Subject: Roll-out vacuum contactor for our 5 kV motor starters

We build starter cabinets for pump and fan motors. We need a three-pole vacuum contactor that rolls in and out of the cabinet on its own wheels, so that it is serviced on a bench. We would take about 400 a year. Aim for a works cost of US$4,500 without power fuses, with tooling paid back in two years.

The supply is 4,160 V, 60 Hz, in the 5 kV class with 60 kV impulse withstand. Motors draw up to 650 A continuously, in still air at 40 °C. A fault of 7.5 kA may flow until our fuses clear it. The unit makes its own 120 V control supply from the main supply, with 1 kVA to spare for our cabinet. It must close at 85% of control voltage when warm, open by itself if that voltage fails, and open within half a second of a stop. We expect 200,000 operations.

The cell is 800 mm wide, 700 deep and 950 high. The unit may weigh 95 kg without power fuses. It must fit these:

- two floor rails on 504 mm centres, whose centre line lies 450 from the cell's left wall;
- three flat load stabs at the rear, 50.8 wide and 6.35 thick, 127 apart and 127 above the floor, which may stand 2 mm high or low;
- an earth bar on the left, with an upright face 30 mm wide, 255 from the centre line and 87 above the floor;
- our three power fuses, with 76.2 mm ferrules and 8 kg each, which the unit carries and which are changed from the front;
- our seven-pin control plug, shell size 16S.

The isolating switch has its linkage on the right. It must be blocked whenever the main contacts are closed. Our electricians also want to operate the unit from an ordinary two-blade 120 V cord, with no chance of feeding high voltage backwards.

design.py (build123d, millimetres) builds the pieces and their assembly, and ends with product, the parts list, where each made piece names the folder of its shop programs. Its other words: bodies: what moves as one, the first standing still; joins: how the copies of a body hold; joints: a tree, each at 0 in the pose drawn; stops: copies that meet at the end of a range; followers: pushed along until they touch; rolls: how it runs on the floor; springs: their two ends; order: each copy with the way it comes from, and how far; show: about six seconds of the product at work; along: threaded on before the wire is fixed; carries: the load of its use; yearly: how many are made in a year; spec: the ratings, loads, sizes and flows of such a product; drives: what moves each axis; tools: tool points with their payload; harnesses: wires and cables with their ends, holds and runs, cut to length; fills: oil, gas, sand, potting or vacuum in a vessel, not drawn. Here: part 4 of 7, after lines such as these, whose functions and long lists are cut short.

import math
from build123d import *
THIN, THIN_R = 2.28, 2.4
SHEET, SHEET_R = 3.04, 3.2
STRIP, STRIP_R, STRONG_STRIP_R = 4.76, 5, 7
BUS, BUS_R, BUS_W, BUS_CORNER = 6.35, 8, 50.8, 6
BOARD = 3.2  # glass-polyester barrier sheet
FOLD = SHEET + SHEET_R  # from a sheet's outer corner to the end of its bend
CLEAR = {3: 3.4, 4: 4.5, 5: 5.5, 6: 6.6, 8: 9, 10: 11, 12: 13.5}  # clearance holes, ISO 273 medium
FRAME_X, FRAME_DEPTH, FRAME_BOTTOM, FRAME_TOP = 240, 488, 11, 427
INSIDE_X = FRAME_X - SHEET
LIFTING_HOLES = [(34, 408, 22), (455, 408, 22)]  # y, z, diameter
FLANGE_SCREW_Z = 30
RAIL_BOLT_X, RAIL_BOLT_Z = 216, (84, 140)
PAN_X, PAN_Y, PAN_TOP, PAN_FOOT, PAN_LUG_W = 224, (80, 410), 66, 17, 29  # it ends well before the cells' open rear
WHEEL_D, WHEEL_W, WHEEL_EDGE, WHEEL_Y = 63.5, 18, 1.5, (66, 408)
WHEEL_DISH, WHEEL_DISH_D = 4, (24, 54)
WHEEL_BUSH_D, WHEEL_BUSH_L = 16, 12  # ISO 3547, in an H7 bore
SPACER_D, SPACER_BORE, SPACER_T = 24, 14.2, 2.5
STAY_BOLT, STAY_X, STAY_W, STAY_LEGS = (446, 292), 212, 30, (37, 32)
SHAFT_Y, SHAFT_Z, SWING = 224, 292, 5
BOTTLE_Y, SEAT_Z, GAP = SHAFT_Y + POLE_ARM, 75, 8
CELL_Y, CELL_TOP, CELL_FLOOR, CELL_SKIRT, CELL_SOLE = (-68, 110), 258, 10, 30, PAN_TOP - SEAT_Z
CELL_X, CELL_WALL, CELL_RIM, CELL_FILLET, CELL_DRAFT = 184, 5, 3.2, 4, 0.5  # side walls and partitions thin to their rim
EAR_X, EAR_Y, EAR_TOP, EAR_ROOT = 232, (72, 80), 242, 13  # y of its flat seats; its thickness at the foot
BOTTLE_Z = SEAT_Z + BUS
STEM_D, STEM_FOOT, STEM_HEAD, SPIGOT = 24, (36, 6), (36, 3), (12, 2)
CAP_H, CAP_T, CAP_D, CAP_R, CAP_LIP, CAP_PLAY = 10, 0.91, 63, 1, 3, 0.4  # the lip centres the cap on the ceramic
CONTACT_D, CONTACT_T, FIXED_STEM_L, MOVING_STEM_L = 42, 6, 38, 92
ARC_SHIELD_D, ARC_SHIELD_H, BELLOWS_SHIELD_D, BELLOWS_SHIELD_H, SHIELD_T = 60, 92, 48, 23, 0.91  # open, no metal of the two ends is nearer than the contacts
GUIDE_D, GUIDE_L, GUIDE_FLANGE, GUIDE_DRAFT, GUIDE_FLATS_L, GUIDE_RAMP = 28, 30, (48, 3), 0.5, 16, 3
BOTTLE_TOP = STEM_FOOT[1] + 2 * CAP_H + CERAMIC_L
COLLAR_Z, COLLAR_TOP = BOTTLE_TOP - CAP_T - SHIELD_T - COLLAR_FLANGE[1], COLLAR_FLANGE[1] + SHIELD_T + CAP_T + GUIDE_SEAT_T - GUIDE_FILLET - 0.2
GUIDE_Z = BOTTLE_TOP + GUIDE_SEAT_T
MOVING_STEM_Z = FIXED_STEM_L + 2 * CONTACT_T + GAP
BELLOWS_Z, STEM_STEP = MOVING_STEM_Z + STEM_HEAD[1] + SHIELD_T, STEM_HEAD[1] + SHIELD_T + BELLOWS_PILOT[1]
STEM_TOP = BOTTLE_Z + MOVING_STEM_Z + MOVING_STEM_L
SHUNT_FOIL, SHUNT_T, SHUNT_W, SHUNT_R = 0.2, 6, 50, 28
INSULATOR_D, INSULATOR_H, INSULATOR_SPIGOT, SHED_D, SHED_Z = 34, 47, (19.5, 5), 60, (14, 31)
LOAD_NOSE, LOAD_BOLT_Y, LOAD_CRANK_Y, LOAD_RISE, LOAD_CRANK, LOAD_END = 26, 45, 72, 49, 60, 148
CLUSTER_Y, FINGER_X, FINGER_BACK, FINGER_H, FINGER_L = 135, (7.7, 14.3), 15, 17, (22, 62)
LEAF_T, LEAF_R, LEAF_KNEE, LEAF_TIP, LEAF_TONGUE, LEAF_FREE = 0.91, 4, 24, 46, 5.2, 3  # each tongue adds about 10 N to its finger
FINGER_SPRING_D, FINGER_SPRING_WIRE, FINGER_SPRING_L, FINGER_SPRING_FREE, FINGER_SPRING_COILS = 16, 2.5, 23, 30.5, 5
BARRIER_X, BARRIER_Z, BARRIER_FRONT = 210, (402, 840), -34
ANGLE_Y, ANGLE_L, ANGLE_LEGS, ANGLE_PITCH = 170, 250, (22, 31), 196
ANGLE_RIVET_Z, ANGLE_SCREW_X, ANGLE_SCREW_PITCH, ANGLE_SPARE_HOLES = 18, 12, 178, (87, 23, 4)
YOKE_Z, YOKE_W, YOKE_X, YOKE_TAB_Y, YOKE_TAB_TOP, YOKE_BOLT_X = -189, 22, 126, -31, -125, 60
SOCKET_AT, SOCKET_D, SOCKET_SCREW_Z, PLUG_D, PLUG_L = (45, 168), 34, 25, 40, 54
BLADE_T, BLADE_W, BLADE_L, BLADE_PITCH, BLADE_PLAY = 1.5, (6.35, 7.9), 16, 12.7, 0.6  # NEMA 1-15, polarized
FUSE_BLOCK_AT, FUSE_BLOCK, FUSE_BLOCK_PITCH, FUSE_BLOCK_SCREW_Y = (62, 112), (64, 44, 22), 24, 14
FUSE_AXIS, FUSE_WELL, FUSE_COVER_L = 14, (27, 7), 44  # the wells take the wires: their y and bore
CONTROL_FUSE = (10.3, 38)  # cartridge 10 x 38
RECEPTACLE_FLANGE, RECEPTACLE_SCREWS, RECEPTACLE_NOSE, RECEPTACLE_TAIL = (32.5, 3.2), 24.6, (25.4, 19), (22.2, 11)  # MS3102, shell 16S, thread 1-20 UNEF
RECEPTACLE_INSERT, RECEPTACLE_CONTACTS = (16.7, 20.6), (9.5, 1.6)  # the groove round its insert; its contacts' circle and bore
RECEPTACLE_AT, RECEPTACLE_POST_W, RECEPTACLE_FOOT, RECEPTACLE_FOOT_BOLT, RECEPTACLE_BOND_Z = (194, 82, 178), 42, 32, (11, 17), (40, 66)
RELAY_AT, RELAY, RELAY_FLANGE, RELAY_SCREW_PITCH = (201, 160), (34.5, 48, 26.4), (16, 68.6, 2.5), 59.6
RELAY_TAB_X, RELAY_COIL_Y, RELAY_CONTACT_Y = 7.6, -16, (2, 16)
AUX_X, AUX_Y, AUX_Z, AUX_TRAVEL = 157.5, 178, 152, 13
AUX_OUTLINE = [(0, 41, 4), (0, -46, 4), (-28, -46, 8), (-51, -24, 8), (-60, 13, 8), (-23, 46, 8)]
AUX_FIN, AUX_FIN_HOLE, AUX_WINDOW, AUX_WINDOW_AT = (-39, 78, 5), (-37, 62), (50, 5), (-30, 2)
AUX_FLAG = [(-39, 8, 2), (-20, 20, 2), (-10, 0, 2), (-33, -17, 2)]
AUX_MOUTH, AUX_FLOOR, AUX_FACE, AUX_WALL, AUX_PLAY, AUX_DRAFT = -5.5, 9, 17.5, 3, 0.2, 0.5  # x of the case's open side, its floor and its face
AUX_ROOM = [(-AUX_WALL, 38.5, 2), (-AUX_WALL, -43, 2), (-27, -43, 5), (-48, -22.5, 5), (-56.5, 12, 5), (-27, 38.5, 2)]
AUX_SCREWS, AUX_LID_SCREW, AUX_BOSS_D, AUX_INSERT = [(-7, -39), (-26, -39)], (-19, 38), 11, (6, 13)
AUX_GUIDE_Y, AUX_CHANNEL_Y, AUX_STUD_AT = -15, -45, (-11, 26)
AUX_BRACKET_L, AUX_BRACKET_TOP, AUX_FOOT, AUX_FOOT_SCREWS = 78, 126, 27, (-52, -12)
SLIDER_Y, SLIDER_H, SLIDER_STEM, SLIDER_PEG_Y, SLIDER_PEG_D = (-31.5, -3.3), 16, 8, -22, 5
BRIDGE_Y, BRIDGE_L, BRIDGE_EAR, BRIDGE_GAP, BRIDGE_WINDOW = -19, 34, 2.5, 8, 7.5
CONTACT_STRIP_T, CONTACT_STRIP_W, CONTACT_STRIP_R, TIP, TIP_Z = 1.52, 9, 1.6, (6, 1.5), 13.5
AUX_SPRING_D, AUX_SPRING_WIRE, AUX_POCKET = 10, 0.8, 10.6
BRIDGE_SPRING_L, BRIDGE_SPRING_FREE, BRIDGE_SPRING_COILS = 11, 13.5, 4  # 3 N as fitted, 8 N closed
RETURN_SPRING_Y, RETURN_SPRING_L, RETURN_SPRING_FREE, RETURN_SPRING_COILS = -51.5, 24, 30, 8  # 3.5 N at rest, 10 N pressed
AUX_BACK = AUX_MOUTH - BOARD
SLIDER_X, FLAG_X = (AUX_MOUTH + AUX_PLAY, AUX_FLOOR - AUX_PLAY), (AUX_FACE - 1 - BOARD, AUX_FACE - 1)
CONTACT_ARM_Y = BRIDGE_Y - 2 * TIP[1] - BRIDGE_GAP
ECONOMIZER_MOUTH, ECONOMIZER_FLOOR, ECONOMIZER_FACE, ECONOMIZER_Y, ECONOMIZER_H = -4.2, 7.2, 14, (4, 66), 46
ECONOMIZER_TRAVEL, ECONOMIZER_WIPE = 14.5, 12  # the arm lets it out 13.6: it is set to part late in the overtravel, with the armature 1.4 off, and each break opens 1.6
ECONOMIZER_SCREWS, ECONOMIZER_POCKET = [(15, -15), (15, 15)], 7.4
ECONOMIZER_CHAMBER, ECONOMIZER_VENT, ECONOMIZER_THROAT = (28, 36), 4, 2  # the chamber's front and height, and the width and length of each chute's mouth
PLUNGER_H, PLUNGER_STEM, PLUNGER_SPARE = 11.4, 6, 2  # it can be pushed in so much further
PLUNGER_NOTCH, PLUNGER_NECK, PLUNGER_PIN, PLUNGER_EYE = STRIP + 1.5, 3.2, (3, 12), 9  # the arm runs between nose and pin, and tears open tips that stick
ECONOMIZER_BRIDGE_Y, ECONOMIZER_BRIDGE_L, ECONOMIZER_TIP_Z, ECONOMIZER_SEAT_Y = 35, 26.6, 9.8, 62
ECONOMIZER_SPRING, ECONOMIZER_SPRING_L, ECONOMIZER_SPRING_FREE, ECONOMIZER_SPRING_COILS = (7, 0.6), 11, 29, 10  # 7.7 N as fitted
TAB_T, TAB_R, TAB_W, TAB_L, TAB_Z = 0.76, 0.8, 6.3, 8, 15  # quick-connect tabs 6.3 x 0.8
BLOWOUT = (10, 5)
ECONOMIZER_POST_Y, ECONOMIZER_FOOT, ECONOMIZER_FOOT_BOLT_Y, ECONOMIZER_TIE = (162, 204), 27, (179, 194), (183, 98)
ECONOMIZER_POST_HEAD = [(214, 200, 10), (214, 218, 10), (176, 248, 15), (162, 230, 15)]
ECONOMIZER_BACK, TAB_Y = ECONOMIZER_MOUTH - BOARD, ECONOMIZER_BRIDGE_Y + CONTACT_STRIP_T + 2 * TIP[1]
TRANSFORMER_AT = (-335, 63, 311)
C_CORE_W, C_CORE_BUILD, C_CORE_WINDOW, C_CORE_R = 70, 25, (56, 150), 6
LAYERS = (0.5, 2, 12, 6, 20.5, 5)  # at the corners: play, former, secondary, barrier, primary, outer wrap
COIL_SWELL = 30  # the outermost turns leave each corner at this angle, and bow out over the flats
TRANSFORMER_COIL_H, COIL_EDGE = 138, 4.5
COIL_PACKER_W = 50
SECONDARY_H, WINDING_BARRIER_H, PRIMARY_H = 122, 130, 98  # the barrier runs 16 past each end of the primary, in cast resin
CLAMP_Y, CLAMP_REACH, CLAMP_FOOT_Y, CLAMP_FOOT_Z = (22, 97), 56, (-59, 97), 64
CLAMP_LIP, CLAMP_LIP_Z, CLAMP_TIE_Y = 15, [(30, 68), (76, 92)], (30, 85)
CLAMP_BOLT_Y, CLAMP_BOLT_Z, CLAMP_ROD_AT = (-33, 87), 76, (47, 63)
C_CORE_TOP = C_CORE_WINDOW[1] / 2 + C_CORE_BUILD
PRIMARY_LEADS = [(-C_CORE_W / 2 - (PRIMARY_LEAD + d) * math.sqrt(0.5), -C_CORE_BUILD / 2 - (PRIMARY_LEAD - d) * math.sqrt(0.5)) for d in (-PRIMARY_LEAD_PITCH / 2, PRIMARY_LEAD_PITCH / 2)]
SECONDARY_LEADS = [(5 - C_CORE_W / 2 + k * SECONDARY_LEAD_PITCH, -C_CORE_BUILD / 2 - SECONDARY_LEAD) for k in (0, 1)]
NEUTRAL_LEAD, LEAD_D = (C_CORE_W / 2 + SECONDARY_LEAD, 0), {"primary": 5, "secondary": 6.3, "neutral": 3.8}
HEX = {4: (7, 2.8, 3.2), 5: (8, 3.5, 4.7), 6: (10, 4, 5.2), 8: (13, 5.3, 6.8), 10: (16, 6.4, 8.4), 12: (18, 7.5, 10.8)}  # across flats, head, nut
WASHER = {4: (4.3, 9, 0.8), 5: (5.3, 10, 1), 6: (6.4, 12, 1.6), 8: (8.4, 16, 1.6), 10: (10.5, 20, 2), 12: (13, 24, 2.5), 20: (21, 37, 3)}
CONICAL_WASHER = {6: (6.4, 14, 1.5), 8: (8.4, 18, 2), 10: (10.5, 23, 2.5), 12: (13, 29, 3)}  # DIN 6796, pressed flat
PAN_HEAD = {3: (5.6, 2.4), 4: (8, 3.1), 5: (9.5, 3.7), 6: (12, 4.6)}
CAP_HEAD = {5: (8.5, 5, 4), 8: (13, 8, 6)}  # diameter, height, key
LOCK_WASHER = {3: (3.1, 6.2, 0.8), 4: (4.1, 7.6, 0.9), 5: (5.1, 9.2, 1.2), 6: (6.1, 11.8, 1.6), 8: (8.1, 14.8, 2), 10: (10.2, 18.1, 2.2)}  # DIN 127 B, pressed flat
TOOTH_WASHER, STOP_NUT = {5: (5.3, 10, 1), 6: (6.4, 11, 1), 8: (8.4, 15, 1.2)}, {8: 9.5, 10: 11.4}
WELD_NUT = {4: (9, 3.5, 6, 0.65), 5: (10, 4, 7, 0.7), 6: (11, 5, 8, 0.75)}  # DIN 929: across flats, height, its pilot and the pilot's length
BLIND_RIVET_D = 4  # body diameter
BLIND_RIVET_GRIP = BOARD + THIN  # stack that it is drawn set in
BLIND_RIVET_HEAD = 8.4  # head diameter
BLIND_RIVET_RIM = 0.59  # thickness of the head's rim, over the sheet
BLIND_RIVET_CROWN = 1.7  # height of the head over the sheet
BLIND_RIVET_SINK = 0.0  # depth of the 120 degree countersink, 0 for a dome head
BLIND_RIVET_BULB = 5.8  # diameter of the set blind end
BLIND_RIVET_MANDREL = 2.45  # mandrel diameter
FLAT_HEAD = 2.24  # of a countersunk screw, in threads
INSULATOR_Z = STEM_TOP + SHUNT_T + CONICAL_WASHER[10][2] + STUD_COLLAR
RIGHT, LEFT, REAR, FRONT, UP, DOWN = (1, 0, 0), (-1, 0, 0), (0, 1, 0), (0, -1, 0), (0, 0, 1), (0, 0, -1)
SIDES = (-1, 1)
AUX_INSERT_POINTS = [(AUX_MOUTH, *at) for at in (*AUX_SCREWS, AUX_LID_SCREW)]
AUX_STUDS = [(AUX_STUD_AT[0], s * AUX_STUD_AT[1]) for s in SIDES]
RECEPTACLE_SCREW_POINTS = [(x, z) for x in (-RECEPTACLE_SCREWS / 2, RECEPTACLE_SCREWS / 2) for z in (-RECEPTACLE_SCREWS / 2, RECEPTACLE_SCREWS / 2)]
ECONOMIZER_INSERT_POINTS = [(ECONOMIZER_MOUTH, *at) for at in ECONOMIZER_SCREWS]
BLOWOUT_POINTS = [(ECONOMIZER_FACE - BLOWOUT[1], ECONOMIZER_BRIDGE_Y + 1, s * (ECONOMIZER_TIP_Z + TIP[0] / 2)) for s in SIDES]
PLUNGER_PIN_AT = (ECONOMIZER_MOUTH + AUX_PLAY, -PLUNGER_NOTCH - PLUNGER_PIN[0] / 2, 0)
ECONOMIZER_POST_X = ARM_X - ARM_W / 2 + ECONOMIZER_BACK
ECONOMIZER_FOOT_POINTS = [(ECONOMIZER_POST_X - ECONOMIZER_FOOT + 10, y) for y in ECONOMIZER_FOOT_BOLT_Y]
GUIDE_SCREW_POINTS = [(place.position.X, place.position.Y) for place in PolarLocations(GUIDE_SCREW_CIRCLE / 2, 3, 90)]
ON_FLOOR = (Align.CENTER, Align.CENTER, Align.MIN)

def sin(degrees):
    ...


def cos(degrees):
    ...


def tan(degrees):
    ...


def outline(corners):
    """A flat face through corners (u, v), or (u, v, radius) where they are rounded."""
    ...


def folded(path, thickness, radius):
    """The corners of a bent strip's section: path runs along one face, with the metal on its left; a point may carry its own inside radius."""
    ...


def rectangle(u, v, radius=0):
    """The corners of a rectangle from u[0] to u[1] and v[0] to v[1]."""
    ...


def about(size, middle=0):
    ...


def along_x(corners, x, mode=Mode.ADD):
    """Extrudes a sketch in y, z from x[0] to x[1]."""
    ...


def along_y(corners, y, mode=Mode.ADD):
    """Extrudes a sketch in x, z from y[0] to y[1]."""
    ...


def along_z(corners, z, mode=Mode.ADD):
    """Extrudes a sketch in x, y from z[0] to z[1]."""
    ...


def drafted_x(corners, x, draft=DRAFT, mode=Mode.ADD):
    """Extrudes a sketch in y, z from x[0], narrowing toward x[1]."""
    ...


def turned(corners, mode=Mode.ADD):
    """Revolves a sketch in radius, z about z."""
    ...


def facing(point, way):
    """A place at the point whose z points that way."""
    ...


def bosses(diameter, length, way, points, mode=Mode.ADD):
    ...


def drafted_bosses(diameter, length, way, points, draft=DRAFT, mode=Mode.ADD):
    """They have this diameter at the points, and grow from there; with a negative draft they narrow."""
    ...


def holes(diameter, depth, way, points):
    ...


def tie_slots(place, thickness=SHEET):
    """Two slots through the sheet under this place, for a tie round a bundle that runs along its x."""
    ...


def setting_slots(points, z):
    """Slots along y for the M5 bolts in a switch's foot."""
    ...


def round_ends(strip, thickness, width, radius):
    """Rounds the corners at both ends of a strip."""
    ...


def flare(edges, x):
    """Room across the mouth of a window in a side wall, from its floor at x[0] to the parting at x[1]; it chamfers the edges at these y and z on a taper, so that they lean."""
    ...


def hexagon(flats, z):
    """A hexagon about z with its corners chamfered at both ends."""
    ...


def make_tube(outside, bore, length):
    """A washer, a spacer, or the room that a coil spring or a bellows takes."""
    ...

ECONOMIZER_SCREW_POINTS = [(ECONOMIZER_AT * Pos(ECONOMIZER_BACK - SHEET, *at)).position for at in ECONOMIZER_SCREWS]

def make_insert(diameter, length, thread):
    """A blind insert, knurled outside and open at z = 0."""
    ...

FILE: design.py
def aux_pocket(y, mouth=AUX_MOUTH, width=AUX_POCKET):
    """Room for a spring along a slider's axis, open toward the back plate."""
    drafted_x(rectangle((y[0] - AUX_PLAY / 2, y[1] + AUX_PLAY / 2), about(width)), (mouth, width / 2), AUX_DRAFT)

def aux_room():
    """The room in an interlock's case, round the slider's guides, the seats of spring and contact arms, and three screw bosses."""
    inward, outward = (AUX_MOUTH, AUX_FLOOR), (AUX_FLOOR, AUX_MOUTH)
    guide, backing, window = SLIDER_H / 2 + AUX_PLAY / 2, CONTACT_ARM_Y - CONTACT_STRIP_T, SLIDER_STEM + 2 * AUX_PLAY
    with BuildPart() as room:
        drafted_x(AUX_ROOM, inward, AUX_DRAFT)
        drafted_x(rectangle((-2 * AUX_WALL, 0), about(window)), inward, AUX_DRAFT)
        flare([(0, z) for z in about(window)], outward)
        for s in SIDES:
            drafted_x(rectangle((AUX_GUIDE_Y, 0), sorted((s * guide, s * (guide + AUX_WALL))), 1), outward, AUX_DRAFT, Mode.SUBTRACT)
        drafted_x(rectangle((RETURN_SPRING_Y - 3 * AUX_WALL, backing - 1), about(2 * (guide + AUX_WALL))), outward, AUX_DRAFT, Mode.SUBTRACT)
        drafted_x(rectangle((backing - AUX_WALL, backing), about(BRIDGE_L + AUX_WALL), 1), outward, AUX_DRAFT, Mode.SUBTRACT)
        drafted_x(rectangle((AUX_CHANNEL_Y, backing + 1), about(SLIDER_H + 2 * AUX_PLAY)), inward, AUX_DRAFT)
        aux_pocket((RETURN_SPRING_Y, backing))
        drafted_bosses(AUX_BOSS_D, AUX_FLOOR - AUX_MOUTH, RIGHT, AUX_INSERT_POINTS, AUX_DRAFT, Mode.SUBTRACT)
    return room.part


def make_interlock_case():
    """Open on its left; the flag runs in a round recess on its right."""
    slot = SLIDER_PEG_D + 1
    with BuildPart() as case:
        drafted_x(AUX_OUTLINE, (AUX_MOUTH, AUX_FACE))
        add(aux_room(), mode=Mode.SUBTRACT)
        drafted_bosses(*AUX_WINDOW, RIGHT, [(AUX_FACE - AUX_WINDOW[1], *AUX_WINDOW_AT)], mode=Mode.SUBTRACT)
        drafted_x(rectangle(about(AUX_TRAVEL + slot, SLIDER_PEG_Y - AUX_TRAVEL / 2), about(slot), 2), (AUX_FACE, AUX_FLOOR), mode=Mode.SUBTRACT)
        drafted_bosses(CLEAR[4], AUX_FACE - AUX_FLOOR, RIGHT, [(AUX_FLOOR, *at) for at in AUX_STUDS], mode=Mode.SUBTRACT)
        holes(*AUX_INSERT, RIGHT, AUX_INSERT_POINTS)
    return case.part


def make_interlock_insert():
    return make_insert(*AUX_INSERT, 4)


def make_interlock_back():
    """Shuts the case, and rises above it as a fin."""
    with BuildPart() as back:
        along_x([*AUX_OUTLINE[:-1], AUX_FIN], (AUX_BACK, AUX_MOUTH))
        holes(CLEAR[4], BOARD, LEFT, [*AUX_INSERT_POINTS, (AUX_MOUTH, *AUX_FIN_HOLE)])
    return back.part


def slider_pockets():
    """The bridge's window, and the pockets of both springs."""
    window, floor = (BRIDGE_Y - AUX_PLAY / 2, BRIDGE_Y + BRIDGE_WINDOW), AUX_POCKET / 2
    with BuildPart() as pockets:
        drafted_x(rectangle(window, about(SLIDER_H)), (AUX_MOUTH, floor), AUX_DRAFT)
        aux_pocket((BRIDGE_Y + CONTACT_STRIP_T, BRIDGE_Y + CONTACT_STRIP_T + BRIDGE_SPRING_L))
        aux_pocket((SLIDER_Y[0], RETURN_SPRING_Y + RETURN_SPRING_L))
        flare([(SLIDER_Y[0], z) for z in about(AUX_POCKET)], (floor, AUX_MOUTH))
        for z in about(SLIDER_H):
            flare([(y, z) for y in window], (floor, AUX_MOUTH))
    return pockets.part


def make_interlock_slider():
    """Its round nose follows the yoke; it carries the bridge and its spring in a window, and the flag on a peg."""
    nose = SLIDER_STEM / 2
    tip = (YOKE_TAB_Y - nose - (AUX_Z - SHAFT_Z) * sin(SWING)) / cos(SWING) + SHAFT_Y - AUX_Y + nose
    side = [(tip, nose, nose), (SLIDER_Y[1], nose), (SLIDER_Y[1], SLIDER_H / 2, 1), (SLIDER_Y[0], SLIDER_H / 2, 1)]
    with BuildPart() as slider:
        drafted_x(side + [(y, -z, *rest) for y, z, *rest in side[::-1]], SLIDER_X, AUX_DRAFT)
        add(slider_pockets(), mode=Mode.SUBTRACT)
        drafted_bosses(SLIDER_PEG_D, FLAG_X[1] - SLIDER_X[1], RIGHT, [(SLIDER_X[1], SLIDER_PEG_Y, 0)], -AUX_DRAFT)
    return slider.part


def make_interlock_flag():
    """It stands to the front while the contactor is closed."""
    with BuildPart() as flag:
        along_x(AUX_FLAG, FLAG_X)
        holes(SLIDER_PEG_D, BOARD, LEFT, [(FLAG_X[1], SLIDER_PEG_Y, 0)])
    return flag.part


def contact_bridge(length, width, web):
    """About the middle of its face; two ears straddle its slider's web."""
    edge, ear, end = width / 2, web / 2 + AUX_PLAY, length / 2
    half = [(edge, ear), (edge + BRIDGE_EAR, ear, 0.5), (edge + BRIDGE_EAR, ear + BRIDGE_EAR, 1), (TIP[0] / 2 + 1, end, 2), (-edge, end, 3)]
    with BuildPart() as bridge:
        along_y(half + [(x, -z, *rest) for x, z, *rest in half[::-1]], (0, CONTACT_STRIP_T))
    return bridge.part


def make_contact_bridge():
    return contact_bridge(BRIDGE_L, AUX_SPRING_D, SLIDER_H)


def make_upper_contact_arm():
    """Its foot lies on the case's floor under the terminal stud, and its leg reaches in to the bridge."""
    (stud_y, stud_z), back, half = AUX_STUD_AT, CONTACT_ARM_Y - CONTACT_STRIP_T, CONTACT_STRIP_W / 2
    with BuildPart() as arm:
        along_z(folded([(0, back), (AUX_FLOOR, back), (AUX_FLOOR, stud_y + 6)], CONTACT_STRIP_T, CONTACT_STRIP_R), about(CONTACT_STRIP_W, stud_z))
        along_y(rectangle((-half, half), (TIP_Z - 4, stud_z + half), 2), (back, CONTACT_ARM_Y))
        holes(CLEAR[4], CONTACT_STRIP_T, LEFT, [(AUX_FLOOR, stud_y, stud_z)])
    return arm.part


def make_lower_contact_arm():
    with BuildPart() as arm:
        mirror(make_upper_contact_arm(), Plane.XY)
    return arm.part


def make_contact_tip():
    with BuildPart() as tip:
        turned([(0, 0), (TIP[0] / 2, 0), (TIP[0] / 2, TIP[1], 0.5), (0, TIP[1])])
    return tip.part


def make_bridge_spring():
    return make_tube(AUX_SPRING_D, AUX_SPRING_D - 2 * AUX_SPRING_WIRE, BRIDGE_SPRING_L)


def make_return_spring():
    return make_tube(AUX_SPRING_D, AUX_SPRING_D - 2 * AUX_SPRING_WIRE, RETURN_SPRING_L)


def make_aux_bracket():
    """Its upright's right face lies at x = 0, its rear edge at y = 0."""
    with BuildPart() as bracket:
        along_y(folded([(-AUX_FOOT, 0), (0, 0), (0, AUX_BRACKET_TOP - PAN_TOP)], SHEET, SHEET_R), (-AUX_BRACKET_L, 0))
        holes(CLEAR[4], SHEET, LEFT, [(0, y, AUX_Z + z - PAN_TOP) for y, z in AUX_SCREWS])
        setting_slots([(10 - AUX_FOOT, y) for y in AUX_FOOT_SCREWS], (0, SHEET))
    return bracket.part


def economizer_room():
    """The plunger's channel, the arc chamber across it, which narrows to a vent above and below, and a slot for each terminal."""
    inward, (front, rear), (chamber, height) = (ECONOMIZER_MOUTH, ECONOMIZER_FLOOR), ECONOMIZER_Y, ECONOMIZER_CHAMBER
    shallow, slot, window = (ECONOMIZER_MOUTH, -ECONOMIZER_MOUTH), TAB_T + 2 * AUX_PLAY, PLUNGER_STEM + 2 * AUX_PLAY
    leg, tail = TAB_Y + TAB_T + AUX_PLAY / 2 - slot, TAB_Z + AUX_PLAY
    wall, vent = leg + AUX_PLAY + TAB_T / 2, ECONOMIZER_H / 2
    chute = [(wall, vent), (wall - ECONOMIZER_VENT, vent), (wall - ECONOMIZER_VENT, vent - ECONOMIZER_THROAT), (chamber, height / 2)]
    with BuildPart() as room:
        drafted_x(rectangle((front, chamber), about(window)), inward, AUX_DRAFT)
        flare([(front, z) for z in about(window)], inward[::-1])
        drafted_x(rectangle((front + AUX_WALL, ECONOMIZER_SEAT_Y + AUX_PLAY / 2), about(PLUNGER_H + 1.5 * AUX_PLAY)), inward, AUX_DRAFT)
        drafted_x(chute + [(y, -z) for y, z in chute[::-1]], inward, AUX_DRAFT)
        for s in SIDES:
            flare([(y, s * z) for y, z in chute[:2]], inward[::-1])
            drafted_x([(y, s * z, radius) for y, z, radius in folded([(rear, tail), (leg, tail), (leg, 1)], slot, TAB_R)], shallow, AUX_DRAFT)
            flare([(rear, s * z) for z in (tail - slot, tail)], shallow[::-1])
    return room.part


def make_economizer_case():
    """Open on its left; the magnets lie in its right face, north poles inward, and with plus on the lower terminal drive both arcs into their chutes."""
    with BuildPart() as case:
        drafted_x(rectangle(ECONOMIZER_Y, about(ECONOMIZER_H), 2), (ECONOMIZER_MOUTH, ECONOMIZER_FACE))
        add(economizer_room(), mode=Mode.SUBTRACT)
        drafted_bosses(BLOWOUT[0] + 0.1, BLOWOUT[1], RIGHT, BLOWOUT_POINTS, mode=Mode.SUBTRACT)
        holes(*AUX_INSERT, RIGHT, ECONOMIZER_INSERT_POINTS)
    return case.part


def make_economizer_back():
    """Shuts the case, and keeps terminals, plunger and springs in it."""
    with BuildPart() as back:
        along_x(rectangle(ECONOMIZER_Y, about(ECONOMIZER_H), 2), (ECONOMIZER_BACK, ECONOMIZER_MOUTH))
        holes(CLEAR[4], BOARD, LEFT, ECONOMIZER_INSERT_POINTS)
    return back.part


def plunger_pockets():
    """The bridge's window, whose rear wall lifts it off, and the pockets of both springs."""
    window = (ECONOMIZER_BRIDGE_Y - PLUNGER_SPARE, ECONOMIZER_BRIDGE_Y + CONTACT_STRIP_T + ECONOMIZER_WIPE + AUX_PLAY / 2)
    floor, tail = ECONOMIZER_POCKET / 2, ECONOMIZER_SEAT_Y - PLUNGER_SPARE
    with BuildPart() as pockets:
        drafted_x(rectangle(window, about(PLUNGER_H)), (ECONOMIZER_MOUTH, floor), AUX_DRAFT)
        for seat, mouth in ((ECONOMIZER_BRIDGE_Y, ECONOMIZER_BRIDGE_Y), (ECONOMIZER_SEAT_Y, tail)):
            aux_pocket((seat - ECONOMIZER_SPRING_L, mouth), ECONOMIZER_MOUTH, ECONOMIZER_POCKET)
        flare([(tail, z) for z in about(ECONOMIZER_POCKET)], (floor, ECONOMIZER_MOUTH))
        for z in about(PLUNGER_H):
            flare([(y, z) for y in window], (floor, ECONOMIZER_MOUTH))
    return pockets.part


def make_economizer_plunger():
    """A neck passes the arm's edge, and carries a steel pin before it; its shoulders stop it on the case's front wall."""
    nose, shoulder, tail = PLUNGER_STEM / 2, ECONOMIZER_Y[0] + AUX_WALL + ECONOMIZER_TRAVEL, ECONOMIZER_SEAT_Y - PLUNGER_SPARE
    side = [(0, nose, nose), (shoulder, nose), (shoulder, PLUNGER_H / 2, 0.5), (tail, PLUNGER_H / 2, 0.5)]
    left, right = ECONOMIZER_MOUTH + AUX_PLAY, ECONOMIZER_FLOOR - AUX_PLAY
    with BuildPart() as plunger:
        drafted_x(side + [(y, -z, *rest) for y, z, *rest in side[::-1]], (left, right), AUX_DRAFT)
        drafted_x(rectangle((PLUNGER_PIN_AT[1], nose), about(PLUNGER_STEM - 2 * AUX_PLAY)), (left, left + PLUNGER_NECK), AUX_DRAFT)
        drafted_bosses(PLUNGER_EYE, PLUNGER_NECK, RIGHT, [PLUNGER_PIN_AT], -AUX_DRAFT)
        holes(*PLUNGER_PIN, RIGHT, [PLUNGER_PIN_AT])
        add(plunger_pockets(), mode=Mode.SUBTRACT)
    return plunger.part


def make_economizer_bridge():
    return contact_bridge(ECONOMIZER_BRIDGE_L, ECONOMIZER_SPRING[0], PLUNGER_H)


def make_economizer_terminal():
    """Its leg carries a fixed tip, and its tail leaves the case as a tab."""
    rear, edge = ECONOMIZER_Y[1], -ECONOMIZER_MOUTH - AUX_PLAY / 2
    with BuildPart() as terminal:
        along_x(folded([(rear, TAB_Z), (TAB_Y, TAB_Z), (TAB_Y, PLUNGER_H / 2 + 0.6)], TAB_T, TAB_R), (-edge, edge))
        along_z([(-TAB_W / 2, rear), (TAB_W / 2, rear), (TAB_W / 2, rear + TAB_L, 1), (-TAB_W / 2, rear + TAB_L, 1)], (TAB_Z - TAB_T, TAB_Z))
        holes(1.7, TAB_T, DOWN, [(0, rear + TAB_L / 2, TAB_Z)])
    return terminal.part


def make_economizer_spring():
    outside, wire = ECONOMIZER_SPRING
    return make_tube(outside, outside - 2 * wire, ECONOMIZER_SPRING_L)


def make_blowout_magnet():
    with BuildPart() as magnet:
        Cylinder(BLOWOUT[0] / 2, BLOWOUT[1], align=ON_FLOOR)
    return magnet.part


def make_economizer_post():
    """Its head keeps wires off the arm. Its upright's right face lies at x = 0; y and z are the truck's."""
    (front, rear), fold = ECONOMIZER_POST_Y, PAN_TOP + FOLD
    with BuildPart() as post:
        along_y(folded([(-ECONOMIZER_FOOT, PAN_TOP), (0, PAN_TOP), (0, fold)], SHEET, SHEET_R), ECONOMIZER_POST_Y)
        along_x([(front, fold), (rear, fold), (rear, 175, 10), *ECONOMIZER_POST_HEAD], (-SHEET, 0))
        holes(CLEAR[4], SHEET, LEFT, [(0, point.Y, point.Z) for point in ECONOMIZER_SCREW_POINTS])
        setting_slots([(x - ECONOMIZER_POST_X, y) for x, y in ECONOMIZER_FOOT_POINTS], (PAN_TOP, PAN_TOP + SHEET))
        tie_slots(Plane(origin=(0, *ECONOMIZER_TIE), x_dir=REAR, z_dir=RIGHT).location)
    return post.part


def make_run_socket():
    """Its ears lie on the sheet's outer face at x = 0, and its face comes through."""
    face = SHEET + 2
    with BuildPart() as socket:
        along_x(rectangle(about(SOCKET_D), about(42), 4), (-22, 0))
        along_x(rectangle(about(12), about(2 * SOCKET_SCREW_Z + 12), 3), (-8, 0))
        bosses(SOCKET_D, face, RIGHT, [(0, 0, 0)])
        for y, width in zip(about(BLADE_PITCH), BLADE_W):  # behind each slot a contact pinches the blade
            along_x(rectangle(about(BLADE_T + BLADE_PLAY, y), about(width + BLADE_PLAY)), (face - 2, face), Mode.SUBTRACT)
            along_x(rectangle(about(BLADE_T - 0.04, y), about(width)), (face - BLADE_L - 1, face), Mode.SUBTRACT)
        holes(4, 8, LEFT, [(0, 0, s * SOCKET_SCREW_Z) for s in SIDES])
    return socket.part


def make_test_plug():
    """About the middle of its face."""
    with BuildPart() as plug:
        revolve(outline([(0, 0), (0, PLUG_D / 2, 2), (PLUG_L - 20, PLUG_D / 2, 1), (PLUG_L - 9, 12.5), (PLUG_L, 12, 2), (PLUG_L, 0)]), Axis.X)
        for y, width in zip(about(BLADE_PITCH), BLADE_W):
            along_x(rectangle(about(BLADE_T, y), about(width)), (-BLADE_L, 0))
    return plug.part


def receptacle_contacts():
    """Six on a circle, and one in the middle."""
    return [*[(RECEPTACLE_CONTACTS[0] / 2 * cos(60 * k), RECEPTACLE_CONTACTS[0] / 2 * sin(60 * k)) for k in range(6)], (0, 0)]


def make_control_receptacle():
    """Takes the cabinet's control plug; its flange lies on z = 0."""
    (flange, lip), (nose, length) = RECEPTACLE_FLANGE, RECEPTACLE_NOSE
    with BuildPart() as receptacle:
        along_z(rectangle(about(flange), about(flange), 4), (0, lip))
        bosses(nose, lip + length, UP, [(0, 0, 0)])
        bosses(*RECEPTACLE_TAIL, DOWN, [(0, 0, 0)])
        turned(rectangle([d / 2 for d in RECEPTACLE_INSERT], (lip, lip + length)), Mode.SUBTRACT)
        holes(RECEPTACLE_CONTACTS[1], length, UP, [(*at, lip) for at in receptacle_contacts()])
        holes(CLEAR[3], lip, UP, [(*at, 0) for at in RECEPTACLE_SCREW_POINTS])
    return receptacle.part


def make_receptacle_post():
    """About the foot of its front face; it also takes two earth screws."""
    height, (bolt_x, bolt_y) = RECEPTACLE_AT[2] - PAN_TOP, RECEPTACLE_FOOT_BOLT
    with BuildPart() as post:
        along_x(folded([(0, height + RECEPTACLE_POST_W / 2), (0, 0), (RECEPTACLE_FOOT, 0)], STRIP, STRONG_STRIP_R), about(RECEPTACLE_POST_W))
        round_ends(post, STRIP, RECEPTACLE_POST_W, 4)
        holes(RECEPTACLE_TAIL[0] + 1, STRIP, REAR, [(0, 0, height)])
        holes(3, STRIP, REAR, [(x, 0, height + z) for x, z in RECEPTACLE_SCREW_POINTS])
        holes(5, STRIP, REAR, [(0, 0, z) for z in RECEPTACLE_BOND_Z])
        holes(CLEAR[5], STRIP, UP, [(s * bolt_x, bolt_y, 0) for s in SIDES])
    return post.part


def make_control_relay():
    """It stands on its flange at z = 0, with two tabs for its coil and two for each pole."""
    with BuildPart() as relay:
        for (width, length, height), radius in ((RELAY, 1.5), (RELAY_FLANGE, 4)):
            along_z(rectangle(about(width), about(length), radius), (0, height))
        with Locations(*[(s * RELAY_TAB_X, y, RELAY[2]) for s in SIDES for y in (RELAY_COIL_Y, *RELAY_CONTACT_Y)]):
            Box(TAB_W, TAB_T, TAB_L, align=ON_FLOOR)
        holes(CLEAR[4], RELAY_FLANGE[2], UP, [(0, y, 0) for y in about(RELAY_SCREW_PITCH)])
    return relay.part


def make_fuse_block():
    """Its back lies at x = 0; clips and end stops for two cartridges 10 x 38, and a sunk terminal at each end of them."""
    (length, width, height), (diameter, fuse), (well_y, well) = FUSE_BLOCK, CONTROL_FUSE, FUSE_WELL
    with BuildPart() as block:
        along_x(rectangle(about(length), about(width), 3), (0, height))
        for z in about(FUSE_BLOCK_PITCH):
            along_x(rectangle(about(fuse - 20), about(diameter + 3, z)), (6, height), Mode.SUBTRACT)
            along_x(rectangle(about(fuse + 1.5), about(diameter + 3, z)), (FUSE_AXIS + 4, height), Mode.SUBTRACT)
            along_x(rectangle(about(fuse + 1.5), about(diameter - 1, z)), (FUSE_AXIS, height), Mode.SUBTRACT)
            holes(diameter, fuse + 1.5, REAR, [(FUSE_AXIS, -(fuse + 1.5) / 2, z)])
            holes(well, height, RIGHT, [(FUSE_AXIS, s * well_y, z) for s in SIDES])
        holes(CLEAR[4], height, RIGHT, [(0, s * FUSE_BLOCK_SCREW_Y, 0) for s in SIDES])
    return block.part


def make_fuse_cover():
    """Keeps fingers off the fuses' caps."""
    with BuildPart() as cover:
        along_x(rectangle(about(FUSE_COVER_L), about(FUSE_BLOCK[1]), 2), (0, BOARD))
        holes(CLEAR[4], BOARD, RIGHT, [(0, s * FUSE_BLOCK_SCREW_Y, 0) for s in SIDES])
    return cover.part


# ---------------------------------------------------------------- control transformer

def make_core_half():
    """Half of a wound and cut core; the coil's leg stands about z."""
    near, far, top = C_CORE_BUILD / 2, C_CORE_BUILD / 2 + C_CORE_WINDOW[0], C_CORE_WINDOW[1] / 2
    with BuildPart() as core:
        along_x(folded([(near, 0), (near, top), (far, top), (far, 0)], C_CORE_BUILD, C_CORE_R), about(C_CORE_W))
    return core.part


def coil_outline(build):
    """The coil's section when so much is wound on: tight round the leg's corners, and bowed more and more between them."""
    former = sum(LAYERS[:2])
    if build <= former:
        return outline(rectangle(about(C_CORE_W + 2 * build), about(C_CORE_BUILD + 2 * build), build))
    swell = COIL_SWELL * (build - former) / (sum(LAYERS) - former)
    corners = [Vector(x, y) for x, y, _ in rectangle(about(C_CORE_W), about(C_CORE_BUILD))]
    edges = []
    for k, (start, end) in enumerate(zip(corners, corners[1:] + corners[:1])):
        out = {turn: Vector(sin(90 * k + turn), -cos(90 * k + turn)) for turn in (-swell, 0, swell, 45, 90 - swell)}
        crown = (start + end) / 2 + out[0] * (build + (end - start).length / 2 * tan(swell / 2))
        edges.append(Edge.make_three_point_arc(start + out[-swell] * build, crown, end + out[swell] * build))
        edges.append(Edge.make_three_point_arc(*[end + out[turn] * build for turn in (swell, 45, 90 - swell)]))
    return Face(Wire(edges))


def coil_layers(first, last, height):
    """The room of the transformer's layers from first to last."""
    with BuildPart() as layer:
        for build, mode in ((sum(LAYERS[:last + 1]), Mode.ADD), (sum(LAYERS[:first]), Mode.SUBTRACT)):
            extrude(Pos(0, 0, -height / 2) * coil_outline(build), amount=height, dir=UP, mode=mode)
    return layer.part


def make_coil_former():
    return coil_layers(1, 1, TRANSFORMER_COIL_H)


def make_coil_packer():
    """Picked to suit the core, it takes up the former's play on each side of the leg."""
    with BuildPart() as packer:
        Box(COIL_PACKER_W, LAYERS[0], TRANSFORMER_COIL_H)
    return packer.part


def make_secondary_winding():
    return coil_layers(2, 2, SECONDARY_H)


def make_winding_barrier():
    return coil_layers(3, 3, WINDING_BARRIER_H)


def make_primary_winding():
    return coil_layers(4, 4, PRIMARY_H)


def end_ring(way, leads):
    """Resin that fills this end of the coil between former and wrap; it closes round the barrier's edge, and round leads of these diameters and places."""
    with BuildPart() as ring:
        add(coil_layers(2, 4, TRANSFORMER_COIL_H))
        for layer in (make_secondary_winding(), make_winding_barrier(), make_primary_winding()):
            add(layer, mode=Mode.SUBTRACT)
        split(bisect_by=Plane(origin=(0, 0, 0), z_dir=way))
        for diameter, places in leads:
            holes(diameter, TRANSFORMER_COIL_H, way, places)
    return ring.part


def make_upper_ring():
    return end_ring(UP, [(LEAD_D["primary"], PRIMARY_LEADS)])


def make_lower_ring():
    return end_ring(DOWN, [(LEAD_D["secondary"], SECONDARY_LEADS), (LEAD_D["neutral"], [NEUTRAL_LEAD])])


def make_coil_wrap():
    with BuildPart() as wrap:
        add(coil_layers(5, 5, TRANSFORMER_COIL_H))
        ends = [wrap.faces().sort_by(Axis.Z)[k].outer_wire().edges() for k in (0, -1)]
        fillet(ends[0] + ends[1], COIL_EDGE)
    return wrap.part


def make_upper_clamp():
    """An angle over the core's yoke, bolted to the left sheet, and notched round its lifting hole."""
    wall, top, (eye_y, eye_z, eye) = -FRAME_X - TRANSFORMER_AT[0], C_CORE_TOP + SHEET, LIFTING_HOLES[0]
    front, rear, toe = CLAMP_FOOT_Y[0] + FOLD, CLAMP_FOOT_Y[1], CLAMP_LIP_Z[0][0]
    with BuildPart() as clamp:
        along_y(folded([(wall, top - FOLD), (wall, top), (-CLAMP_REACH, top)], SHEET, SHEET_R), CLAMP_Y)
        along_x([(front, toe), (front + 14, toe, 4), (front + 14, CLAMP_FOOT_Z, 6), (rear, CLAMP_FOOT_Z), (rear, top - FOLD), (front, top - FOLD, 4)], (wall - SHEET, wall))
        for z in CLAMP_LIP_Z:
            along_z(folded([(wall - CLAMP_LIP, front - FOLD), (wall, front - FOLD), (wall, front)], SHEET, SHEET_R), z)
        holes(eye + 2, SHEET, LEFT, [(wall, eye_y - TRANSFORMER_AT[1], eye_z - TRANSFORMER_AT[2])])
        holes(4, SHEET, DOWN, [(5 - CLAMP_REACH, y, top) for y in CLAMP_TIE_Y])
        holes(CLEAR[6], SHEET, LEFT, [(wall, y, CLAMP_BOLT_Z) for y in CLAMP_BOLT_Y])
        holes(CLEAR[6], SHEET, DOWN, [(s * CLAMP_ROD_AT[0], CLAMP_ROD_AT[1], top) for s in SIDES])
    return clamp.part


def make_lower_clamp():
    with BuildPart() as clamp:
        mirror(make_upper_clamp(), Plane.XY)
    return clamp.part


# ---------------------------------------------------------------- standard fasteners

def shank(thread, length):
    turned([(0, 0), (thread / 2, 0), (thread / 2, 0.5 - length), (thread / 2 - 0.5, -length), (0, -length)])


def make_hex_bolt(thread, length):
    with BuildPart() as bolt:
        shank(thread, length)
        add(hexagon(HEX[thread][0], (0, HEX[thread][1])))
    return bolt.part


def make_pan_screw(thread, length):
    diameter, height = PAN_HEAD[thread]
    with BuildPart() as screw:
        shank(thread, length)
        turned([(0, 0), (diameter / 2, 0), (diameter / 2, height, 0.55 * height), (0, height)])
        for turn in (0, 90):
            with Locations(Pos(0, 0, height) * Rot(0, 0, turn)):
                Box(thread, thread / 5, height, mode=Mode.SUBTRACT)
    return screw.part


def make_flat_screw(thread, length):
    """Countersunk, from the top of its head."""
    with BuildPart() as screw:
        shank(thread, length)
        turned([(0, 0), (FLAT_HEAD * thread / 2, 0), (0, -FLAT_HEAD * thread / 2)])
        with BuildSketch():
            RegularPolygon(0.3 * thread, 6, major_radius=False)
        extrude(amount=-0.4 * thread, mode=Mode.SUBTRACT)
    return screw.part


def make_cap_screw(thread, length):
    diameter, height, key = CAP_HEAD[thread]
    with BuildPart() as screw:
        shank(thread, length)
        turned([(0, 0), (diameter / 2, 0), (diameter / 2, height, 0.5), (0, height)])
        with BuildSketch(Plane.XY.offset(height)):
            RegularPolygon(key / 2, 6, major_radius=False)
        extrude(amount=-height / 2, mode=Mode.SUBTRACT)
    return screw.part


def make_nut(thread):
    flats, _, height = HEX[thread]
    with BuildPart() as nut:
        add(hexagon(flats, (0, height)))
        holes(thread, height, UP, [(0, 0, 0)])
    return nut.part


def make_weld_nut(thread):
    """Its pilot lies in the sheet under z = 0."""
    flats, height, pilot, length = WELD_NUT[thread]
    with BuildPart() as nut:
        add(hexagon(flats, (0, height - length)))
        bosses(pilot - 0.1, length, DOWN, [(0, 0, 0)])
        holes(thread, height, UP, [(0, 0, -length)])
    return nut.part


def make_washer(bore, outside, thickness):
    return make_tube(outside, bore, thickness)


def make_lock_washer(bore, outside, thickness):
    with BuildPart() as washer:
        add(make_tube(outside, bore, thickness))
        with Locations(Pos(outside / 2, 0, thickness / 2) * Rot(30, 0, 0)):
            Box(outside, 0.5, 4 * thickness, mode=Mode.SUBTRACT)
    return washer.part


def make_stop_nut(thread):
    """Its collar holds the nylon ring."""
    with BuildPart() as nut:
        add(make_nut(thread))
        turned([(thread / 2, 1), (HEX[thread][0] / 2 - 0.3, 1), (HEX[thread][0] / 2 - 0.3, STOP_NUT[thread], 1), (thread / 2, STOP_NUT[thread])])
    return nut.part


def make_rod(diameter, length):
    """A threaded rod, from z = 0 down."""
    with BuildPart() as rod:
        shank(diameter, length)
    return rod.part


def make_pin(diameter, length):
    with BuildPart() as pin:
        Cylinder(diameter / 2, length, align=ON_FLOOR)
    return pin.part


def make_blind_rivet_body():
    bore, back = BLIND_RIVET_MANDREL / 2, -BLIND_RIVET_GRIP
    with BuildPart() as body:
        with BuildSketch(Plane.XZ):
            with BuildLine():
                Polyline((BLIND_RIVET_HEAD / 2, BLIND_RIVET_RIM), (BLIND_RIVET_HEAD / 2, 0), (BLIND_RIVET_D / 2, -BLIND_RIVET_SINK), (BLIND_RIVET_D / 2, back))
                Spline((BLIND_RIVET_D / 2, back), (BLIND_RIVET_BULB / 2, back - 0.4 * BLIND_RIVET_D), (0.54 * BLIND_RIVET_D, back - BLIND_RIVET_D), tangents=((1, 0), (-0.2, -1)))  # swollen by the mandrel
                Polyline((0.54 * BLIND_RIVET_D, back - BLIND_RIVET_D), (bore, back - BLIND_RIVET_D), (bore, BLIND_RIVET_CROWN))
                ThreePointArc((bore, BLIND_RIVET_CROWN), (0.32 * BLIND_RIVET_HEAD, BLIND_RIVET_RIM + 0.72 * (BLIND_RIVET_CROWN - BLIND_RIVET_RIM)), (BLIND_RIVET_HEAD / 2, BLIND_RIVET_RIM))
            make_face()
        revolve(axis=Axis.Z)
    return body.part


def make_blind_rivet_mandrel():
    top, tail = 0.3 * BLIND_RIVET_CROWN, -BLIND_RIVET_GRIP - BLIND_RIVET_D
    with BuildPart() as mandrel:
        with Locations((0, 0, (top + tail) / 2)):
            Cylinder(BLIND_RIVET_MANDREL / 2, top - tail)  # broken off inside the head
        with Locations((0, 0, tail - 0.2 * BLIND_RIVET_D)):
            Cylinder(0.46 * BLIND_RIVET_D, 0.4 * BLIND_RIVET_D)
        fillet(mandrel.edges().group_by(Axis.Z)[0], 0.25 * BLIND_RIVET_D)
    return mandrel.part


# ---------------------------------------------------------------- where each copy lies, in the order of assembly
# Inserts are listed after their mouldings, though they are laid in the mould

PLACES, BODIES, STANDARD, NUT_WELDS = {}, {"frame": []}, {}, []

FASTENERS = {"Hex bolt": "ISO4017", "Pan screw": "ISO7045", "Cap screw": "ISO4762", "Flat screw": "ISO10642", "Nut": "ISO4032", "Stop nut": "ISO7040",
             "Washer": "ISO7089", "Stud": "ROD", "Nylon screw": "nylon countersunk socket screw", "Nylon bolt": "nylon hexagon bolt", "Nylon nut": "nylon hexagon nut",
             "Conical washer": "conical spring washer DIN 6796", "Lock washer": "spring lock washer DIN 127 B", "Tooth washer": "toothed lock washer DIN 6798 A",
             "Weld nut": "hexagon weld nut DIN 929"}
WASHERS = {"Washer": WASHER, "Lock washer": LOCK_WASHER, "Conical washer": CONICAL_WASHER, "Tooth washer": TOOTH_WASHER}
BARE, PLAIN, LOCK, BOTH, CONICAL, TOOTH = (), ("Washer",), ("Lock washer",), ("Washer", "Lock washer"), ("Conical washer",), ("Tooth washer",)


def fit(name, places, way, travel=60, body="frame", **how):
    """Places copies of a piece, and gives the step that brings them from that way."""
    placed = PLACES.setdefault(name, [])
    names = [f"{name}-{len(placed) + k + 1}" for k in range(len(places))]
    placed += places
    BODIES.setdefault(body, []).extend(names)
    return {"put": names, **({"from": list(way), "travel": travel} if way else {}), **how}


def unit(name, steps, way, travel, aside=()):
    """A sub-assembly that is built aside and then put in; aside: the further moves of its way out."""
    moves = {"path": [list(Vector(way) * travel), *aside]} if aside else {"from": list(way), "travel": travel}
    return [{"group": name, "steps": steps}, {"put": ["@" + name], **moves}]


def fastener(kind, size, points, way, travel, body="frame", lift=0, aside=()):
    """aside: the further moves of its way out, where that isn't straight."""
    STANDARD[f"{kind} {size}"] = f"{FASTENERS[kind]} {size}"
    places = [facing(Vector(point) + Vector(way) * lift, way) for point in points]
    if aside:
        return fit(f"{kind} {size}", places, None, body=body, path=[list(Vector(way) * travel), *aside])
    return fit(f"{kind} {size}", places, way, travel, body)


def washers(stack, thread, *how, **more):
    """The steps that fit a stack of washers, from the work outward, and its height."""
    steps, lift = [], 0
    for kind in stack:
        steps.append(fastener(kind, f"M{thread}", *how, lift=lift, **more))
        lift += WASHERS[kind][thread][2]
    return steps, lift


def nuts(thread, points, way, body="frame", washer=LOCK, travel=25, aside=(), kind="Nut"):
    """Nuts on the face at these points."""
    steps, lift = washers(washer, thread, points, way, travel, body, aside=aside)
    return steps + [fastener(kind, f"M{thread}", points, way, travel, body, lift, aside)]


def screws(kind, thread, length, points, way, body="frame", washer=BARE, grip=None, room=0, aside=(), nut_aside=(), nut_washer=LOCK):
    """Screws whose heads bear at these points; with a grip they take nuts behind it, which come from so much further off."""
    steps, lift = washers(washer, thread, points, way, 5, body, aside=aside)
    steps.append(fastener(kind, f"M{thread}x{length}", points, way, length + 2, body, lift, aside))
    if grip:
        steps += nuts(thread, [Vector(point) - Vector(way) * grip for point in points], -Vector(way), body, nut_washer, travel=round(length - grip + 2 + room), aside=nut_aside)
    return steps


def bolts(*sizes, washer=None, **how):
    """Hexagon bolts; unless others are named, a lock washer lies under the nut, or under the head where there is no nut."""
    return screws("Hex bolt", *sizes, washer=(BARE if "grip" in how else LOCK) if washer is None else washer, **how)


def blind_rivet(point, way):
    """Body and mandrel go in together."""
    body, mandrel = (fit(name, [facing(point, way)], way, 15) for name in ("Blind rivet body", "Blind rivet mandrel"))
    return {**body, "put": body["put"] + mandrel["put"]}


def weld_nuts(sheet, thread, points, way, travel=10):
    """Nuts that are projection-welded on this copy before it is coated."""
    step = fastener("Weld nut", f"M{thread}", points, way, travel)
    NUT_WELDS.extend([nut, sheet, "weld"] for nut in step["put"])
    return step


def on(place, points):
    return [(place * Pos(point)).position for point in points]


def way_of(place, way):
    return (place * Pos(way)).position - place.position


def bottle(x, stem):
    """Stacked from the fixed end and brazed in one vacuum cycle, while a furnace bush in the collar centres the stem; the plastic guide is screwed on afterwards."""
    def at(z, upside_down=False):
        return [Pos(x, BOTTLE_Y, BOTTLE_Z + z) * Rot(180 * upside_down, 0, 0)]

    return [fit("Fixed stem", at(0), None),
            fit("Fixed cap", at(STEM_FOOT[1]), UP),
            *unit(f"shield of {stem}", [fit("End shield", at(STEM_FOOT[1] + CAP_T), None), fit("Getter", at(STEM_FOOT[1] + CAP_T + SHIELD_T), UP)], UP, 60),
            fit("Contact", at(FIXED_STEM_L), UP),
            fit("Ceramic", at(STEM_FOOT[1] + CAP_H), UP, 100),
            fit("Contact", at(MOVING_STEM_Z, True), UP, 80, stem),
            fit("Moving stem", at(MOVING_STEM_Z), UP, 80, stem),
            fit("Bellows shield", at(MOVING_STEM_Z + STEM_HEAD[1]), UP, 100, stem),
            fit("Bellows", at(BELLOWS_Z), UP, 100),
            fit("Bellows collar", at(COLLAR_Z), UP),
            fit("Arc shield", at(BOTTLE_TOP - CAP_T, True), UP, 130),
            fit("Bellows cap", at(BOTTLE_TOP, True), UP),
            fit("Guide seat", at(BOTTLE_TOP), UP),
            fit("Stem guide", at(GUIDE_Z), UP),
            *screws("Pan screw", 3, 8, on(*at(GUIDE_Z), [(*point, GUIDE_FLANGE[1]) for point in GUIDE_SCREW_POINTS]), UP, washer=LOCK)]


def interrupter(k, x, stem):
    """On the bench, one spanner holds the stem's flats while another tightens the stud on the shunt; the three are fitted and changed as one."""
    foot = Pos(x, BOTTLE_Y, INSULATOR_Z)
    return [*bottle(x, stem),
            fit("Shunt", [Pos(x, BOTTLE_Y, STEM_TOP)], UP),
            fastener("Conical washer", "M10", [(x, BOTTLE_Y, STEM_TOP + SHUNT_T)], UP, 120, stem),
            *unit(f"insulator {k}", [fit("Drive insulator", [foot], None, body=stem),
                                     fit("Stem stud", [foot * Rot(180, 0, 0)], DOWN, body=stem),
                                     fit("Drive rod", [foot * Pos(0, 0, INSULATOR_H)], UP, body=stem)], UP, 120)]


def on_wall(face, s):
    """The place of a shield that lies on side s of a cell's wall, whose face has this x at the rim."""
    return Pos(face, 0, SEAT_Z + CELL_TOP) * Rot(0, -s * CELL_DRAFT, 0) * Pos(s * BOARD / 2, 0, 0)


def finger_cluster(x):
    steps, saddle = [], BUS / 2 + FINGER_BACK
    leaf = saddle + THIN + LEAF_T
    middle = Pos(x, BOTTLE_Y + CLUSTER_Y, SEAT_Z + LOAD_RISE + BUS / 2)
    for row, way in ((middle * Rot(0, 180, 0), DOWN), (middle, UP)):
        steps += [fit("Finger", [row * Pos(s * u, 0, BUS / 2) for s in SIDES], way, 25) for u in FINGER_X]
        steps += [fit("Finger saddle", [row * Pos(0, 0, saddle)], way, 25), fit("Finger leaf", [row * Pos(0, 0, saddle + THIN)], way, 25)]
    steps += bolts(8, 80, on(middle, [(0, 0, -leaf)]), DOWN, washer=BARE)
    steps.append(fit("Finger spring", [middle * Pos(0, 0, leaf)], UP))
    return steps + nuts(8, on(middle, [(0, 0, leaf + FINGER_SPRING_L)]), UP, washer=PLAIN, kind="Stop nut")


def welded_side(s, name, *web_nuts):
    """A side sheet with its nuts; web_nuts: their thread, the side of the web that they lie on (1 is outside), and their y and z."""
    sheet = f"{name}-1"
    return [fit(name, [Pos(s * FRAME_X, 0, 0)], None),
            weld_nuts(sheet, 5, [(s * (BARRIER_X + BOARD + ANGLE_SCREW_X), y, FRAME_TOP - SHEET) for y in about(ANGLE_SCREW_PITCH, ANGLE_Y)], DOWN),
            weld_nuts(sheet, 6, [(s * RAIL_BOLT_X, SHEET, FLANGE_SCREW_Z)], REAR),
            *[weld_nuts(sheet, thread, [(s * (FRAME_X if side > 0 else INSIDE_X), *at) for at in points], (s * side, 0, 0)) for thread, side, points in web_nuts]]


def wheels(s):
    steps, way = [], (s, 0, 0)
    for y, end in zip(WHEEL_Y, ("front", "rear")):
        hub = facing((s * FRAME_X, y, WHEEL_D / 2), way)
        back, wheel = hub * Pos(0, 0, SPACER_T + 0.15), f"{'left' if s < 0 else 'right'} {end} wheel"
        bushed = [fit("Wheel", [back], None, body=wheel), fit("Wheel bush", [back * Pos(0, 0, (WHEEL_W - WHEEL_DISH - WHEEL_BUSH_L) / 2)], (-s, 0, 0), body=wheel)]
        steps += [fit("Wheel spacer", [hub], way), *unit(wheel, bushed, way, 60), fit("Axle", [hub], way)]
    return steps + nuts(10, [(s * INSIDE_X, y, WHEEL_D / 2) for y in WHEEL_Y], (-s, 0, 0))


def stay(s):
    return [fit("Stay", [Pos(s * INSIDE_X, BOTTLE_Y + EAR_Y[1], STAY_BOLT[1]) * Rot(0, 90 - 90 * s, 0)], (-s, 0, 0)),
            *bolts(8, 30, [(s * (INSIDE_X - SHEET), *STAY_BOLT)], (-s, 0, 0), grip=2 * SHEET, nut_washer=TOOTH)]
